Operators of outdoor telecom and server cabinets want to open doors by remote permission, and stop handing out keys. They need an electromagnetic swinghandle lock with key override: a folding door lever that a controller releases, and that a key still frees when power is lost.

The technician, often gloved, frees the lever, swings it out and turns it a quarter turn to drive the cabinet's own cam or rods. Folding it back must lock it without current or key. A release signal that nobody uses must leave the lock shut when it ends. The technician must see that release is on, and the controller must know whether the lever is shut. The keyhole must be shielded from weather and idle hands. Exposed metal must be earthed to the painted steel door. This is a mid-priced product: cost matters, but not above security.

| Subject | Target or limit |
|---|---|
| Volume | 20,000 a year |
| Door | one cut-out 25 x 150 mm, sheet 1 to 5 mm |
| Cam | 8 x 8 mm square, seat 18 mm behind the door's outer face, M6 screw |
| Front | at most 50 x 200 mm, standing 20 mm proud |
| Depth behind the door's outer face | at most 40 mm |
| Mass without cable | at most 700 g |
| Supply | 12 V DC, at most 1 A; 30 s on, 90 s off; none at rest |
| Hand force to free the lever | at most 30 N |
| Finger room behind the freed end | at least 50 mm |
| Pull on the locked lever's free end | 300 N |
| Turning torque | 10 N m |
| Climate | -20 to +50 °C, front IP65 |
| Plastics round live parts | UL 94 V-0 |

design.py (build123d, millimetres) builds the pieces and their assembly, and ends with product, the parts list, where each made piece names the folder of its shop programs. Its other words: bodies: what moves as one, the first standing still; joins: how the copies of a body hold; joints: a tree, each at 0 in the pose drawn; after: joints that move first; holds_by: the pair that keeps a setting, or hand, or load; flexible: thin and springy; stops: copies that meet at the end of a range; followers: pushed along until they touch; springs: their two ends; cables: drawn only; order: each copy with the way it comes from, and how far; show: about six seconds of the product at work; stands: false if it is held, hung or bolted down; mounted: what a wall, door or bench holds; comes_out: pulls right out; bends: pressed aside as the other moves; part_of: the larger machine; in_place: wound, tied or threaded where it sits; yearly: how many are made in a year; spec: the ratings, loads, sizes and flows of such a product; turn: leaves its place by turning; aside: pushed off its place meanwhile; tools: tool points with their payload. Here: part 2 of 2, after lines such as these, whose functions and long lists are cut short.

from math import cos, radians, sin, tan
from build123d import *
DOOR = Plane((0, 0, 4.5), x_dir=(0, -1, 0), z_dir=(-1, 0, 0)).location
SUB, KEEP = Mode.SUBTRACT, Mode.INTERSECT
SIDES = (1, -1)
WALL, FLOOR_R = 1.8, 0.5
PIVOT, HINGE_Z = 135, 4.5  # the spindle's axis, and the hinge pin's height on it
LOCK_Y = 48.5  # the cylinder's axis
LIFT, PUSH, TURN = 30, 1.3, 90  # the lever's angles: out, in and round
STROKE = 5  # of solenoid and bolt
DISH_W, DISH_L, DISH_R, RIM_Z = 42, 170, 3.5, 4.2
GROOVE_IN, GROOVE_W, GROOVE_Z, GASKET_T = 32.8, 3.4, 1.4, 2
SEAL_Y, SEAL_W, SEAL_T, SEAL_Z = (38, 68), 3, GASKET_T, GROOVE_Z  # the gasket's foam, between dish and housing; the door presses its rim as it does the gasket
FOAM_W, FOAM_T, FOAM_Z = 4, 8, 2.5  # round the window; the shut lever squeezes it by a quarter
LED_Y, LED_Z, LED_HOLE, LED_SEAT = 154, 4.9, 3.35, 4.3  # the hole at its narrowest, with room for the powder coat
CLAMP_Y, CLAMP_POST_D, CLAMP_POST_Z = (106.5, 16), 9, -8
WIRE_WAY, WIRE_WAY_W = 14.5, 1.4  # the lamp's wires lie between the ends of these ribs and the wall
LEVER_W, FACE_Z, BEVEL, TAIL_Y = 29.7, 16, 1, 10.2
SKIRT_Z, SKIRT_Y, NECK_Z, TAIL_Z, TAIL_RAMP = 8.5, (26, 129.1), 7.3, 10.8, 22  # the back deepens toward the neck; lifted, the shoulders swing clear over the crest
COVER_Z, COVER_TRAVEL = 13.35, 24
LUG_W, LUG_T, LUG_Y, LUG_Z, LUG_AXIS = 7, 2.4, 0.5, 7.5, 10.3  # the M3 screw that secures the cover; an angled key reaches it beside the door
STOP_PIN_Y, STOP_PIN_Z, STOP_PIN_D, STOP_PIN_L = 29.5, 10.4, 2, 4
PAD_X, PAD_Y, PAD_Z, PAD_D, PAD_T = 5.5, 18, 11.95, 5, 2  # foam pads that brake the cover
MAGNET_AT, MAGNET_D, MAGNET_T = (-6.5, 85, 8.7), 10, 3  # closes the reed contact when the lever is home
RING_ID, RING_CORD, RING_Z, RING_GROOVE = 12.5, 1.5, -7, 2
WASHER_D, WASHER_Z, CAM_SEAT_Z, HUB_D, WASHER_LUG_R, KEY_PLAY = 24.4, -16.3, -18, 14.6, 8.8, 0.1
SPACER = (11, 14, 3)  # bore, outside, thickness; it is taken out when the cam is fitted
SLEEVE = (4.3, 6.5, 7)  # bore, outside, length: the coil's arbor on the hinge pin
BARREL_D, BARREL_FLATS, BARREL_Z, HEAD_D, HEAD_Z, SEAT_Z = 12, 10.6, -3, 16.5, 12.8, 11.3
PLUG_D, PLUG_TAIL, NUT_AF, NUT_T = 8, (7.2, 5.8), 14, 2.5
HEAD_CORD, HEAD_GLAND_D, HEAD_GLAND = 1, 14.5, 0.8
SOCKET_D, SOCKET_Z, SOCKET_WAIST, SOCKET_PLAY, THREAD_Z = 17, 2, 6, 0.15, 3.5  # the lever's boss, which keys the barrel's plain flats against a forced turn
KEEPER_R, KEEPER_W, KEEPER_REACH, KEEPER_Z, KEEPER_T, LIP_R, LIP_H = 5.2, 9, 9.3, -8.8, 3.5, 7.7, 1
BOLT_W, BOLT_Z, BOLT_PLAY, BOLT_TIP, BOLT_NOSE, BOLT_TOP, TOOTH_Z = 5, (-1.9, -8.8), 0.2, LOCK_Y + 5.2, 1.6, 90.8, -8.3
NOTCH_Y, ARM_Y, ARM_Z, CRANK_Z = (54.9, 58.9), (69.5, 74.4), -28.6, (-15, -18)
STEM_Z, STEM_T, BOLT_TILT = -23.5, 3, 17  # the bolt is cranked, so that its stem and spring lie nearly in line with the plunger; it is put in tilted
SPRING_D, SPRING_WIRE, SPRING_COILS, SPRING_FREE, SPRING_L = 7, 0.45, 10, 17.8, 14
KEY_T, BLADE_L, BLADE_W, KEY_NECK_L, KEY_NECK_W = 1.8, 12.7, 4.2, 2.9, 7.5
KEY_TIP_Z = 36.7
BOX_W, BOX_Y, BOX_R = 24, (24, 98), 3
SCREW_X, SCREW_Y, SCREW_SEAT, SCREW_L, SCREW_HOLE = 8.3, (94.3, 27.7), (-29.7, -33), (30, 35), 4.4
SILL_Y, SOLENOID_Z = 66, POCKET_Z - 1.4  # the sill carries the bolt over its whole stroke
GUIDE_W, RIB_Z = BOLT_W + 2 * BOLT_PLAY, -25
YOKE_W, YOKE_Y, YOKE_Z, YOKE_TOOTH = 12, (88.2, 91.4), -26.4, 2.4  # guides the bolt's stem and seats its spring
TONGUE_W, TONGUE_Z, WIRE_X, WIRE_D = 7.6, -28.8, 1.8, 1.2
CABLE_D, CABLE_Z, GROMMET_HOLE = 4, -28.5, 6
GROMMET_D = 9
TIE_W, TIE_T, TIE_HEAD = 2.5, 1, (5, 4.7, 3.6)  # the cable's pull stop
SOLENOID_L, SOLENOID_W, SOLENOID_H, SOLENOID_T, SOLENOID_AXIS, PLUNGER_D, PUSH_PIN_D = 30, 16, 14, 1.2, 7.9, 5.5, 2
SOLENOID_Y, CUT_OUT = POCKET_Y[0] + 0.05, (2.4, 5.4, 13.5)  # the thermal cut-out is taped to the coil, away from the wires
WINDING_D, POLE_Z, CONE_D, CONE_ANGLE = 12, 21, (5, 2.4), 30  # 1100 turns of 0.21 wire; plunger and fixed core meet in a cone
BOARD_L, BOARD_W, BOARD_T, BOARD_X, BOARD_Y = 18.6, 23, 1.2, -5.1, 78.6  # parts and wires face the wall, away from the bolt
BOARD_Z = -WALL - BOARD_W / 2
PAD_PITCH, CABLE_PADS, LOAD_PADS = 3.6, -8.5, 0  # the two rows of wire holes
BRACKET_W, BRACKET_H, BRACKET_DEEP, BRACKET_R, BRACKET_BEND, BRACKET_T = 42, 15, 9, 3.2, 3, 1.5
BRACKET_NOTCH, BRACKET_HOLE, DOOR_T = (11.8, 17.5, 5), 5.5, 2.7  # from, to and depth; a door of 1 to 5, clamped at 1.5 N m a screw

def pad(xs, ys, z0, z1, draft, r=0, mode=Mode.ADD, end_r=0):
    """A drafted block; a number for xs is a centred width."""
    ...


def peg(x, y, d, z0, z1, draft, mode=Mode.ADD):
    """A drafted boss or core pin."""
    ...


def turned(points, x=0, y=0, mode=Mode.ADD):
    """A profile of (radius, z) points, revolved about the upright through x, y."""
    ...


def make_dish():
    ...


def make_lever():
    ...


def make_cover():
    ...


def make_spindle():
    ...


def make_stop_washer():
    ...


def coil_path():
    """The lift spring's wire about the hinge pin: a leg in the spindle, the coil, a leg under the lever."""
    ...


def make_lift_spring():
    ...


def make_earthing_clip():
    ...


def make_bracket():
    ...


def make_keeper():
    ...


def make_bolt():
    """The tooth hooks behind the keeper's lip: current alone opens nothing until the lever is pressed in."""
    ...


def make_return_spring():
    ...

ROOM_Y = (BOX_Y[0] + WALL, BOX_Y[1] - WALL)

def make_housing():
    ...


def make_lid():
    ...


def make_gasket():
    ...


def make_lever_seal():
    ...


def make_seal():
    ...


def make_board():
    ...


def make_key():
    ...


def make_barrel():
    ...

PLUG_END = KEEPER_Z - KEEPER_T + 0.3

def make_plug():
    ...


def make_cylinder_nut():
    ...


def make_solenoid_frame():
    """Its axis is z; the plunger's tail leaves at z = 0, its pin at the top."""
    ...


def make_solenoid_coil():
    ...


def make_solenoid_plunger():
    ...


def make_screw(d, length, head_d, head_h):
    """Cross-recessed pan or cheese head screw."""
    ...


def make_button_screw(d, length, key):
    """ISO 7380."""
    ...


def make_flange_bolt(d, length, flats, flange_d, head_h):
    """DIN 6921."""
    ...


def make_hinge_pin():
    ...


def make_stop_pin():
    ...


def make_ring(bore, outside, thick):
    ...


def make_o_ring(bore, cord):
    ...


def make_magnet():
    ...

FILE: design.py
def make_led():
    with BuildPart() as led:
        turned([(1.9, 0), (1.9, 1), (1.5, 1), (1.5, 5.2)])
        fillet(led.edges().group_by(Axis.Z)[-1], 1.45)
        for s in SIDES:
            pad((s, s * 1.5), (-0.25, 0.25), 0, -4, 0)
    return led.part


def make_grommet():
    r = GROMMET_D / 2
    with BuildPart() as grommet:
        turned([(r, -1.5), (r, 0), (GROMMET_HOLE / 2, 0), (GROMMET_HOLE / 2, WALL), (r, WALL), (r, WALL + 1.5)])
        fillet(grommet.edges().group_by(Axis.Z)[0] + grommet.edges().group_by(Axis.Z)[-1], 0.6)
        peg(0, 0, CABLE_D, -2, 4, 0, SUB)
    return grommet.part

def make_cable_tie():
    """Closed round the cable, which runs along y."""
    r, (length, width, height) = CABLE_D / 2, TIE_HEAD
    with BuildPart() as tie:
        with Locations((-r - TIE_T / 2, 0, -r - height / 2)):
            Box(length, width, height)
            fillet(tie.edges().filter_by(Axis.Z), length / 5)
            fillet(tie.faces().sort_by(Axis.Z)[0].edges(), TIE_T / 3)
            Box(2 * TIE_T, TIE_W + 0.6, height, mode=SUB)
            Box(TIE_T, TIE_W, height)
        with BuildSketch(Plane.XZ):
            for size, mode in ((r + TIE_T, Mode.ADD), (r, SUB)):
                Circle(size, mode=mode)
                Rectangle(size, size, align=Align.MAX, mode=mode)
        extrude(amount=TIE_W / 2, both=True)
    return tie.part


def make_friction_pad():
    with BuildPart() as foot:
        peg(0, 0, PAD_D, 0, -PAD_T, 0)
    return foot.part


def on_door(x=0, y=0, z=0, turn=(0, 0, 0)):
    return DOOR * Location((x, y, z), turn)


REARWARD, UPWARD, DOWNWARD = (180, 0, 0), (-90, 0, 0), (90, 0, 0)  # where a piece's own z points
PLUNGER_Z, CLAMP_SEAT, KEEPER_BACK = SOLENOID_Z - SOLENOID_AXIS, -DOOR_T - BRACKET_DEEP, KEEPER_Z - KEEPER_T
CAM_SCREW_L, CLAMP_SCREW_L, KEEPER_SCREW_L = 10, 12, 8

if __name__ == "__main__":
    solenoid = on_door(0, SOLENOID_Y, PLUNGER_Z, UPWARD)
    bracket, clamp_screw = make_bracket(), make_flange_bolt(5, CLAMP_SCREW_L, 8, 11.8, 5.4)
    upper_screw, lower_screw = (make_screw(4, length, 7, 2.6) for length in SCREW_L)
    assembly = Compound(children=[
        on_door() * make_dish(),  # Dish-1
        on_door(0, DISH_L / 2, GROOVE_Z - GASKET_T) * make_gasket(),  # Door gasket-1
        on_door(0, LED_Y, LED_Z) * make_led(),  # LED-1
        on_door(0, PIVOT) * make_earthing_clip(),  # Earthing clip-1
        on_door(0, PIVOT) * make_spindle(),  # Spindle-1
        on_door(0, PIVOT, RING_Z) * make_o_ring(RING_ID, RING_CORD),  # O-ring-1
        on_door(0, PIVOT) * make_stop_washer(),  # Stop washer-1
        on_door(0, PIVOT, CAM_SEAT_Z, REARWARD) * make_ring(*SPACER),  # Cam spacer-1
        on_door(0, PIVOT, CAM_SEAT_Z - SPACER[2], (180, 0, 30)) * make_flange_bolt(6, CAM_SCREW_L, 10, 14.2, 5.7),  # Cam screw-1
        on_door() * make_lever(),  # Lever-1
        on_door(0, PIVOT, HINGE_Z, (0, 90, 0)) * make_hinge_pin(),  # Hinge pin-1
        on_door(0, PIVOT, HINGE_Z) * make_lift_spring(),  # Lift spring-1
        on_door(-SLEEVE[2] / 2, PIVOT, HINGE_Z, (0, 90, 0)) * make_ring(*SLEEVE),  # Spring sleeve-1
        on_door(*MAGNET_AT) * make_magnet(),  # Magnet-1
        *[on_door(s * PAD_X, PAD_Y, PAD_Z, REARWARD) * make_friction_pad() for s in SIDES],  # Friction pad
        on_door() * make_cover(),  # Cover-1
        on_door(0, STOP_PIN_Y, STOP_PIN_Z, REARWARD) * make_stop_pin(),  # Stop pin-1
        on_door(0, LUG_Y - LUG_T, LUG_AXIS, DOWNWARD) * make_button_screw(3, 8, 2),  # Cover screw-1
        on_door(0, LOCK_Y, SEAT_Z - HEAD_GLAND / 2) * make_o_ring(BARREL_D, HEAD_CORD),  # Cylinder O-ring-1
        on_door(0, LOCK_Y) * make_barrel(),  # Cylinder barrel-1
        on_door(0, LOCK_Y) * make_plug(),  # Cylinder plug-1
        on_door(0, LOCK_Y, SOCKET_Z) * make_cylinder_nut(),  # Cylinder nut-1
        on_door(0, LOCK_Y) * make_keeper(),  # Keeper-1
        on_door(0, LOCK_Y, KEEPER_BACK, REARWARD) * make_ring(4.3, 9, 0.8),  # Keeper washer-1
        on_door(0, LOCK_Y, KEEPER_BACK - 0.8, REARWARD) * make_button_screw(4, KEEPER_SCREW_L, 2.5),  # Keeper screw-1
        on_door(-KEY_T / 2, LOCK_Y, KEY_TIP_Z, (0, 90, 0)) * make_key(),  # Key-1
        on_door(z=FOAM_Z) * make_lever_seal(),  # Lever seal-1

        on_door(0, sum(SEAL_Y) / 2, SEAL_Z - SEAL_T) * make_seal(),  # Pocket seal-1
        on_door() * make_housing(),  # Housing-1
        on_door() * make_bolt(),  # Locking bolt-1
        on_door(0, ARM_Y[1], STEM_Z, UPWARD) * make_return_spring(),  # Return spring-1
        solenoid * make_solenoid_frame(),  # Solenoid frame-1
        solenoid * make_solenoid_coil(),  # Solenoid coil-1
        solenoid * make_solenoid_plunger(),  # Solenoid plunger-1
        on_door(BOARD_X, BOARD_Y, BOARD_Z, (-90, -90, 0)) * make_board(),  # Circuit board-1
        on_door(0, BOX_Y[0], CABLE_Z, UPWARD) * make_grommet(),  # Grommet-1
        on_door(0, ROOM_Y[0] + 1.5 + TIE_HEAD[1] / 2, CABLE_Z, (0, 150, 0)) * make_cable_tie(),  # Cable tie-1
        on_door() * make_lid(),  # Lid-1
        *[on_door(s * SCREW_X, SCREW_Y[0], SCREW_SEAT[0], REARWARD) * upper_screw for s in SIDES],  # Upper housing screw
        *[on_door(s * SCREW_X, SCREW_Y[1], SCREW_SEAT[1], REARWARD) * lower_screw for s in SIDES],  # Lower housing screw
        *[on_door(0, y, -DOOR_T) * bracket for y in CLAMP_Y],  # Clamp bracket
        *[on_door(0, y, CLAMP_SEAT, REARWARD) * clamp_screw for y in CLAMP_Y],  # Clamp screw
    ])


def at(x, y, z):
    return [round(v, 3) for v in on_door(x, y, z).position]


def way(x, y, z):
    return [-z, -x, y]


OUT, IN, UP, DOWN, RIGHT, LEFT = way(0, 0, 1), way(0, 0, -1), way(0, 1, 0), way(0, -1, 0), way(1, 0, 0), way(-1, 0, 0)


def lead(d, finish, *points):
    """A wire through (place, direction) points."""
    return {"d": d, "finish": finish, "through": [["frame", at(*p), v] for p, v in points]}


def hole(k, row):
    """One of the board's four wire holes in a row, on the side of the parts."""
    return BOARD_X - BOARD_T, BOARD_Y + (k - 1.5) * PAD_PITCH, BOARD_Z + row


CABLE_TOP, CABLE_BEND, CABLE_Y, CABLE_END, CORE_END, STRIPPED = ROOM_Y[0] + 6, 18, 4.2, 41, 57, 4.5
CORES = [("red", 0, 1, 0, 4), ("blue", 1, 0, 1.5, -0.5), ("orange", -1, 0, -3.5, -0.5), ("green", 0, -1, 0, -4.5)]  # place in the sheath, and of the free end
cables = [lead(CABLE_D, "light grey plastic", ((0, CABLE_TOP, CABLE_Z), DOWN), ((0, CABLE_Y + CABLE_BEND, CABLE_Z), DOWN), ((CABLE_BEND, CABLE_Y, CABLE_Z), RIGHT), ((CABLE_END, CABLE_Y, CABLE_Z), RIGHT))]
LANE = -9.1  # the wires run between board and wall, and on beside the solenoid
for k, (colour, a, b, y, z) in enumerate(CORES):
    a, b, lane, end = 0.9 * a, CABLE_Z + 0.9 * b, PLUNGER_Z - 1.2 - 1.3 * k, (CABLE_Y + y, CABLE_Z + z)
    cables.append(lead(WIRE_D, f"{colour} plastic", (hole(k, CABLE_PADS), LEFT), ((LANE, hole(k, 0)[1], RIB_Z), IN), ((LANE, SOLENOID_Y + SOLENOID_L, lane), DOWN), ((LANE, SOLENOID_Y - 1, lane), DOWN),
                       ((a, CABLE_TOP, b), DOWN), ((a, CABLE_Y + CABLE_BEND, b), DOWN), ((CABLE_BEND, CABLE_Y + a, b), RIGHT), ((CABLE_END, CABLE_Y + a, b), RIGHT), ((CORE_END, *end), RIGHT)))
    cables.append(lead(0.6, "copper", ((CORE_END, *end), RIGHT), ((CORE_END + STRIPPED, *end), RIGHT)))
for k, s in enumerate(SIDES):
    x, over, lane, y = s * WIRE_X, BOX_Y[1] - 0.1, RIB_Z - 0.8 - 1.1 * k, hole(k, 0)[1] - PAD_PITCH / 2
    cables.append(lead(1, ("red plastic", "black plastic")[k], (hole(k, LOAD_PADS), LEFT), ((LANE, y, BOARD_Z - 4), IN), ((LANE, y, RIB_Z + 1), IN), ((LANE, SOLENOID_Y + SOLENOID_L, lane), DOWN), ((0.2 - WINDING_D / 2, SOLENOID_Y + SOLENOID_L - 6, lane), RIGHT)))
    y, way_x = hole(2 + k, 0)[1] + PAD_PITCH / 2, s * WIRE_WAY
    cables.append(lead(WIRE_D, "grey plastic", (hole(2 + k, LOAD_PADS), LEFT), ((LANE, y, BOARD_Z - 4), IN), ((LANE, y, RIB_Z), IN), ((-2.1 - 1.4 * k, YOKE_Y[0], YOKE_Z - 1), UP), ((-2.1 - 1.4 * k, YOKE_Y[1], YOKE_Z - 1), UP),
                       ((x, ROOM_Y[1] - 0.3, TONGUE_Z + 0.5), UP), ((x, ROOM_Y[1] + 0.7, TONGUE_Z + 0.5), UP), ((x, over, TONGUE_Z + 1.7), OUT), ((x, over, -2), OUT), ((s * 6, BOX_Y[1] + 1.6, 0.7), way(s, 0, 0)),
                       ((way_x, BOX_Y[1] + 3.6, 0.75), UP), ((way_x, PIVOT + 6, 0.75), UP), ((s * 1.25, LED_Y, LED_Z - 3.5), way(-s, 0, 0))))


def male(d, pitch, length):
    return [{"male": True, "d": d, "pitch": pitch, "from": [0, 0, 0], "to": [0, 0, -length]}]


def thread(is_male, d, pitch, z0, z1):
    return {"male": is_male, "d": d, "pitch": pitch, "from": [0, 0, z0], "to": [0, 0, z1]}


BLACK, PLASTIC = "#4a4a4b paint", "#414142 plastic"
CYLINDER = "sealed dimple key lock cylinder 12 x 16, turns 90 degrees, keyed to differ"
SOLENOID = f"push solenoid 12 V, 9 W, 33% duty, class F, with a self-resetting 130 C thermal cut-out in series, frame 30 x 16 x 14, coned pole, stroke {STROKE}, 3 N at the start"
KEY_TRAVEL, COVER_SCREW_TURNS = KEY_TIP_Z + BLADE_L - HEAD_Z, 12
leg_tips = [at(*(p + Vector(0, PIVOT, HINGE_Z))) for p in (coil_path()[0] @ 0, coil_path()[2] @ 1)]

product = {
    "name": "Electromagnetic swinghandle lock",
    "yearly": 20000,
    "pieces": {
        "Dish": {"folder": "dish", "material": "zinc", "finish": BLACK},
        "Lever": {"folder": "lever", "material": "zinc", "finish": BLACK},
        "Cover": {"folder": "cover", "material": "zinc", "finish": BLACK},
        "Spindle": {"folder": "spindle", "material": "alloy steel 42CrMo4", "finish": "zinc steel"},  # fork and flange stand in the weather; journal and hinge are greased
        "Clamp bracket": {"folder": "bracket", "material": "structural steel S355", "finish": "zinc steel"},
        "Stop washer": {"folder": "stop_washer", "material": "sintered steel", "finish": "zinc steel"},
        "Keeper": {"folder": "keeper", "material": "sintered steel", "finish": "nickel"},
        "Locking bolt": {"folder": "bolt", "material": "sintered steel", "finish": "nickel"},
        "Housing": {"folder": "housing", "material": "PA6-GF30 V0", "finish": PLASTIC},
        "Lid": {"folder": "lid", "material": "PA6-GF30 V0", "finish": PLASTIC},
        "Lift spring": {"folder": "lift_spring", "material": "stainless spring steel 301", "finish": "stainless steel"},
        "Return spring": {"folder": "return_spring", "material": "stainless steel 304", "finish": "stainless steel"},
        "Earthing clip": {"folder": "earthing_clip", "material": "stainless spring steel 301", "finish": "stainless steel", "flexible": True},
        "Door gasket": {"folder": "gasket", "material": "foam", "finish": "black foam"},
        "Lever seal": {"folder": "lever_seal", "material": "foam", "finish": "black foam"},  # soft closed-cell polyurethane, 20 to 30 kPa at a quarter's squeeze
        "Pocket seal": {"folder": "seal", "material": "foam", "finish": "black foam"},
        "Circuit board": {"folder": "board", "material": "FR4", "finish": "green plastic"},
        "Cylinder barrel": {"bought": CYLINDER, "material": "brass", "finish": "nickel", "grams": 8, "threads": [thread(True, BARREL_D, 1, THREAD_Z, BARREL_Z)]},
        "Cylinder plug": {"bought": CYLINDER, "material": "brass", "finish": "nickel", "grams": 9, "threads": [thread(False, 4, 0.7, PLUG_END, PLUG_END + 9)]},
        "Key": {"bought": "dimple key, cut to the code of its cylinder and supplied with it", "material": "nickel silver", "finish": "nickel", "grams": 6},
        "Cylinder nut": {"bought": "panel nut M12 x 1, 14 across flats, with locking patch", "material": "brass", "finish": "nickel", "grams": 1.2, "threads": [thread(False, BARREL_D, 1, 0, -NUT_T)]},
        "Solenoid frame": {"bought": SOLENOID, "material": "zinc steel", "finish": "zinc steel", "grams": 10},
        "Solenoid coil": {"bought": SOLENOID, "material": "copper wire", "finish": "black tape", "grams": 14},
        "Solenoid plunger": {"bought": SOLENOID, "material": "nickel-plated steel", "finish": "steel", "grams": 4.5},
        "LED": {"bought": "LED 3", "finish": "clear"},
        "Magnet": {"bought": f"MAGNET {MAGNET_D}x{MAGNET_T}"},
        "Friction pad": {"bought": f"self-adhesive foam pad {PAD_D} x {PAD_T}, microcellular polyurethane", "material": "foam", "finish": "black foam", "grams": 0.02},
        "Spring sleeve": {"bought": "round spacer, bore {}, outside {}, {} long, nylon".format(*SLEEVE), "material": "pa66", "finish": "natural white nylon", "grams": 0.15},
        "O-ring": {"bought": f"ORING {RING_ID}x{RING_CORD}", "material": "rubber NBR"},
        "Cylinder O-ring": {"bought": f"ORING {BARREL_D}x{HEAD_CORD}", "material": "rubber NBR"},
        "Cam spacer": {"bought": "spacer ring {} x {} x {}, zinc plated".format(*SPACER), "material": "steel", "finish": "zinc steel", "grams": 1.4},
        "Hinge pin": {"bought": "slotted spring pin ISO 8752 4 x 20, martensitic stainless", "material": "stainless steel 420", "finish": "stainless steel", "grams": 1.2},
        "Stop pin": {"bought": "grooved pin 2 x 4, round head, stainless, ISO 8746", "material": "stainless steel 303", "finish": "stainless steel", "grams": 0.15},
        "Cam screw": {"bought": "hex flange bolt M6 x 10, class 8.8, zinc plated, DIN 6921, with locking patch", "material": "steel, class 8.8", "finish": "zinc steel", "grams": 7, "threads": male(6, 1, CAM_SCREW_L)},
        "Clamp screw": {"bought": "hex flange bolt M5 x 12, class 8.8, zinc plated, DIN 6921, with locking patch", "material": "steel, class 8.8", "finish": "zinc steel", "grams": 4.5, "threads": male(5, 0.8, CLAMP_SCREW_L)},
        "Upper housing screw": {"bought": "cheese head screw ISO 7048 M4 x 30, zinc plated, with locking patch", "material": "steel", "finish": "zinc steel", "grams": 3.2, "threads": male(4, 0.7, SCREW_L[0])},
        "Lower housing screw": {"bought": "cheese head screw ISO 7048 M4 x 35, zinc plated, with locking patch", "material": "steel", "finish": "zinc steel", "grams": 3.6, "threads": male(4, 0.7, SCREW_L[1])},
        "Cover screw": {"bought": "ISO7380 M3x8", "material": "stainless steel 304", "finish": "stainless steel"},
        "Keeper screw": {"bought": "button head screw ISO 7380 M4 x 8, A2-70, with locking patch", "material": "stainless steel 304", "finish": "stainless steel", "grams": 1.2, "threads": male(4, 0.7, KEEPER_SCREW_L)},
        "Keeper washer": {"bought": "ISO7089 M4", "material": "stainless steel 304", "finish": "stainless steel"},
        "Grommet": {"bought": "rubber grommet for a 6 mm hole, 6 x 4, 1.8 mm panel", "material": "rubber", "finish": "black rubber", "grams": 0.25},
        "Cable tie": {"bought": f"nylon cable tie, {TIE_W} wide, closed round a {CABLE_D} mm cable", "material": "pa66", "finish": "natural white nylon", "grams": 0.2},
    },
    "bodies": {
        "frame": ["Dish-1"],
        "spindle": ["Spindle-1", "O-ring-1", "Stop washer-1", "Cam spacer-1", "Cam screw-1"],
        "lever": ["Lever-1", "Hinge pin-1", "Lift spring-1", "Spring sleeve-1", "Magnet-1", "Friction pad-1", "Friction pad-2", "Stop pin-1", "Cylinder O-ring-1", "Cylinder barrel-1", "Cylinder nut-1"],
        "cover": ["Cover-1"],
        "cover screw": ["Cover screw-1"],
        "plug": ["Cylinder plug-1", "Keeper-1", "Keeper washer-1", "Keeper screw-1"],
        "key": ["Key-1"],
        "plunger": ["Solenoid plunger-1"],
        "bolt": ["Locking bolt-1"],
    },
    "joins": [
        ["Door gasket-1", "Dish-1", "glue"],
        ["Lever seal-1", "Dish-1", "glue"],
        ["Pocket seal-1", "Dish-1", "glue"],
        ["LED-1", "Dish-1", "glue"],
        ["Earthing clip-1", "Dish-1", "clamp"],
        ["Hinge pin-1", "Lever-1", "press"],
        ["Stop pin-1", "Lever-1", "press"],
        ["Magnet-1", "Lever-1", "glue"],
        ["Friction pad-1", "Lever-1", "glue"],
        ["Friction pad-2", "Lever-1", "glue"],
    ],
    "joints": [
        {"name": "solenoid", "type": "slide", "on": "frame", "moves": "plunger", "at": at(0, LOCK_Y, PLUNGER_Z), "axis": UP, "range": [0, STROKE], "after": {"lift": -PUSH}},
        {"name": "bolt", "type": "slide", "on": "frame", "moves": "bolt", "at": at(0, ARM_Y[1], STEM_Z), "axis": UP, "range": [0, STROKE]},
        # with the stop washer refitted a quarter turn on, it turns the other way for a door of the other hand
        {"name": "turn", "type": "hinge", "on": "frame", "moves": "spindle", "at": at(0, PIVOT, 0), "axis": OUT, "range": [0, TURN], "after": {"solenoid": STROKE, "lift": LIFT}, "holds_by": "hand"},
        # either the solenoid or the key frees the lever
        {"name": "lift", "type": "hinge", "on": "spindle", "moves": "lever", "at": at(0, PIVOT, HINGE_Z), "axis": LEFT, "range": [-PUSH, LIFT], "after": {"solenoid": STROKE}, "holds_by": ["Keeper-1", "Locking bolt-1"]},
        {"name": "cover screw", "type": "screw", "on": "lever", "moves": "cover screw", "at": at(0, LUG_Y, LUG_AXIS), "axis": DOWN, "pitch": 0.5, "range": [0, 360 * COVER_SCREW_TURNS], "comes_out": True},
        {"name": "cover", "type": "slide", "on": "lever", "moves": "cover", "at": at(0, STOP_PIN_Y, COVER_Z), "axis": DOWN, "range": [0, COVER_TRAVEL], "after": {"cover screw": 360 * COVER_SCREW_TURNS}, "holds_by": ["Friction pad-1", "Cover-1"]},
        {"name": "plug", "type": "hinge", "on": "lever", "moves": "plug", "at": at(0, LOCK_Y, 0), "axis": IN, "range": [0, TURN], "after": {"cover": COVER_TRAVEL, "key": KEY_TRAVEL}, "holds_by": ["Cylinder plug-1", "Cylinder barrel-1"]},
        {"name": "key", "type": "slide", "on": "plug", "moves": "key", "at": at(0, LOCK_Y, HEAD_Z), "axis": IN, "range": [0, KEY_TRAVEL], "after": {"cover": COVER_TRAVEL}, "comes_out": True, "holds_by": "hand"},
    ],
    "followers": [{"joint": "bolt", "between": ["Locking bolt-1", "Solenoid plunger-1"], "toward": -1}],
    "stops": [
        {"joint": "lift", "at": LIFT, "between": ["Lever-1", "Spindle-1"]},
        {"joint": "lift", "at": -PUSH, "between": ["Lever-1", "Dish-1"]},
        {"joint": "turn", "at": 0, "between": ["Stop washer-1", "Dish-1"]},
        {"joint": "turn", "at": TURN, "between": ["Stop washer-1", "Dish-1"]},
        {"joint": "cover", "at": COVER_TRAVEL, "between": ["Cover-1", "Stop pin-1"]},
        {"joint": "solenoid", "at": STROKE, "between": ["Solenoid plunger-1", "Solenoid frame-1"]},
    ],
    "bends": [["Lever seal-1", "Lever-1"]],  # the foam gives further while the lever is pressed in
    "springs": [
        {"copy": "Lift spring-1", "from": ["spindle", leg_tips[0]], "to": ["lever", leg_tips[1]]},
        {"copy": "Return spring-1", "from": ["bolt", at(0, ARM_Y[1], STEM_Z)], "to": ["frame", at(0, ARM_Y[1] + SPRING_L, STEM_Z)]},
    ],
    "cables": cables,
    "order": [
        {"put": ["Dish-1"]},
        {"put": ["Door gasket-1", "Earthing clip-1", "Pocket seal-1"], "from": IN, "travel": 25},
        {"put": ["Lever seal-1"], "from": OUT, "travel": 15},
        {"group": "handle", "steps": [
            {"put": ["Lever-1"]},
            {"put": ["Cylinder O-ring-1"], "from": OUT, "travel": 10},
            {"put": ["Cylinder barrel-1", "Cylinder plug-1"], "from": OUT, "travel": 35},
            {"put": ["Cylinder nut-1", "Magnet-1"], "from": IN, "travel": 25},
            {"put": ["Keeper-1"], "from": IN, "travel": 10},
            {"put": ["Keeper washer-1"], "from": IN, "travel": 10},
            {"put": ["Keeper screw-1"], "from": IN, "travel": 15},
            {"put": ["Friction pad-1", "Friction pad-2"], "from": OUT, "travel": 10},
            {"put": ["Cover-1"], "from": DOWN, "travel": 70},
            {"put": ["Stop pin-1"], "from": IN, "travel": 25},
            {"put": ["Cover screw-1"], "from": DOWN, "travel": 15},
            {"group": "pivot", "steps": [
                {"put": ["Spindle-1"]},
                {"put": ["O-ring-1"], "from": IN, "travel": 18},
                {"group": "coil", "steps": [{"put": ["Lift spring-1"]}, {"put": ["Spring sleeve-1"], "from": LEFT, "travel": 12}]},
                {"put": ["@coil"], "from": OUT, "travel": 20},
            ]},
            {"put": ["@pivot"], "from": IN, "travel": 30},
            {"put": ["Hinge pin-1"], "from": LEFT, "travel": 30},
        ]},
        {"group": "box", "steps": [
            {"put": ["Housing-1"]},
            # the bolt's nose, ramp and stem are greased
            {"group": "latch", "steps": [{"put": ["Locking bolt-1"]}, {"put": ["Return spring-1"], "from": UP, "travel": 20}]},
            {"put": ["@latch"], "turn": {"at": at(0, SILL_Y, BOLT_Z[1] - BOLT_PLAY), "axis": LEFT, "angle": BOLT_TILT},
             "path": [way(0, 14 * cos(radians(BOLT_TILT)), -14 * sin(radians(BOLT_TILT))), way(0, 0, -35)]},
            # solenoid, lamp and cable are soldered to the board on the bench, before it is varnished
            {"put": ["Solenoid frame-1", "Solenoid coil-1", "Solenoid plunger-1"], "from": IN, "travel": 20},
            {"put": ["Circuit board-1", "Grommet-1"], "from": IN, "travel": 35},
            {"put": ["Cable tie-1"], "in_place": "tied"},
        ]},
        {"put": ["@box"], "from": IN, "travel": 25},
        {"put": ["LED-1"], "from": IN, "travel": 25},
        {"put": ["@handle"], "from": OUT, "travel": 40, "aside": {"Locking bolt-1": way(0, STROKE, 0)}},
        {"put": ["Stop washer-1"], "from": IN, "travel": 12},
        {"put": ["Cam spacer-1"], "from": IN, "travel": 8},
        {"put": ["Cam screw-1"], "from": IN, "travel": 15},
        {"put": ["Lid-1"], "from": IN, "travel": 30},
        {"put": ["Upper housing screw-1", "Upper housing screw-2", "Lower housing screw-1", "Lower housing screw-2"], "from": IN, "travel": 40},
        {"put": ["Clamp bracket-1", "Clamp bracket-2"], "from": IN, "travel": 40},
        {"put": ["Clamp screw-1", "Clamp screw-2"], "from": IN, "travel": 30},
        {"put": ["Key-1"], "from": OUT, "travel": 20},
    ],
    "show": [
        {"move": {"cover screw": 360 * COVER_SCREW_TURNS}, "seconds": 0.4},
        {"move": {"cover": COVER_TRAVEL}, "seconds": 0.4},
        {"move": {"key": KEY_TRAVEL}, "seconds": 0.4},
        {"move": {"plug": TURN}, "seconds": 0.4},
        {"move": {"lift": LIFT}, "seconds": 0.5},
        {"move": {"lift": 0}, "seconds": 0.5},
        {"move": {"plug": 0}, "seconds": 0.3},
        {"light": True, "seconds": 0.3},
        {"move": {"lift": -PUSH}, "seconds": 0.3},
        {"move": {"solenoid": STROKE}, "seconds": 0.2},
        {"move": {"lift": LIFT}, "seconds": 0.6},
        {"move": {"turn": TURN}, "seconds": 1},
        {"move": {"turn": 0}, "seconds": 0.8},
        {"move": {"lift": -PUSH}, "seconds": 0.5},
        {"move": {"solenoid": 0}, "seconds": 0.2},
        {"move": {"lift": 0}, "seconds": 0.2},
    ],
    "stands": False,
    "mounted": ["Dish-1", "Clamp bracket-1", "Clamp bracket-2"],
    "part_of": "cabinet door",
    "spec": {
        "size": [None, DISH_W, None], "grams": 580, "volts": 12, "watts": 9,
        "ip": 65,  # the front only, with the lever shut; the housing stands unsealed inside the cabinet
        "mates": [["Spindle-1", "M6"]],
        "swap": {"pull": OUT, "grip": "Lever-1", "tools": True, "undo": ["Clamp screw-1", "Clamp screw-2", "Cam screw-1"]},
        # the torque leaves by the square into a cam that is ordered apart, not by the cam screw
        "loads": [{"on": "Lever-1", "newtons": 390, "way": OUT, "at": at(0, TAIL_RAMP, FACE_Z)}, {"joint": "turn", "newton_metres": 12}],
        # the load is the lip's drag, on top of the return spring and the bolt's weight; the motor is the solenoid, rated by its force at the start of the stroke
        "work": [{"drive": "solenoid", "by": "motor", "out": "bolt", "travel": STROKE, "newtons": 0.5, "rated": 3}],
    },
}
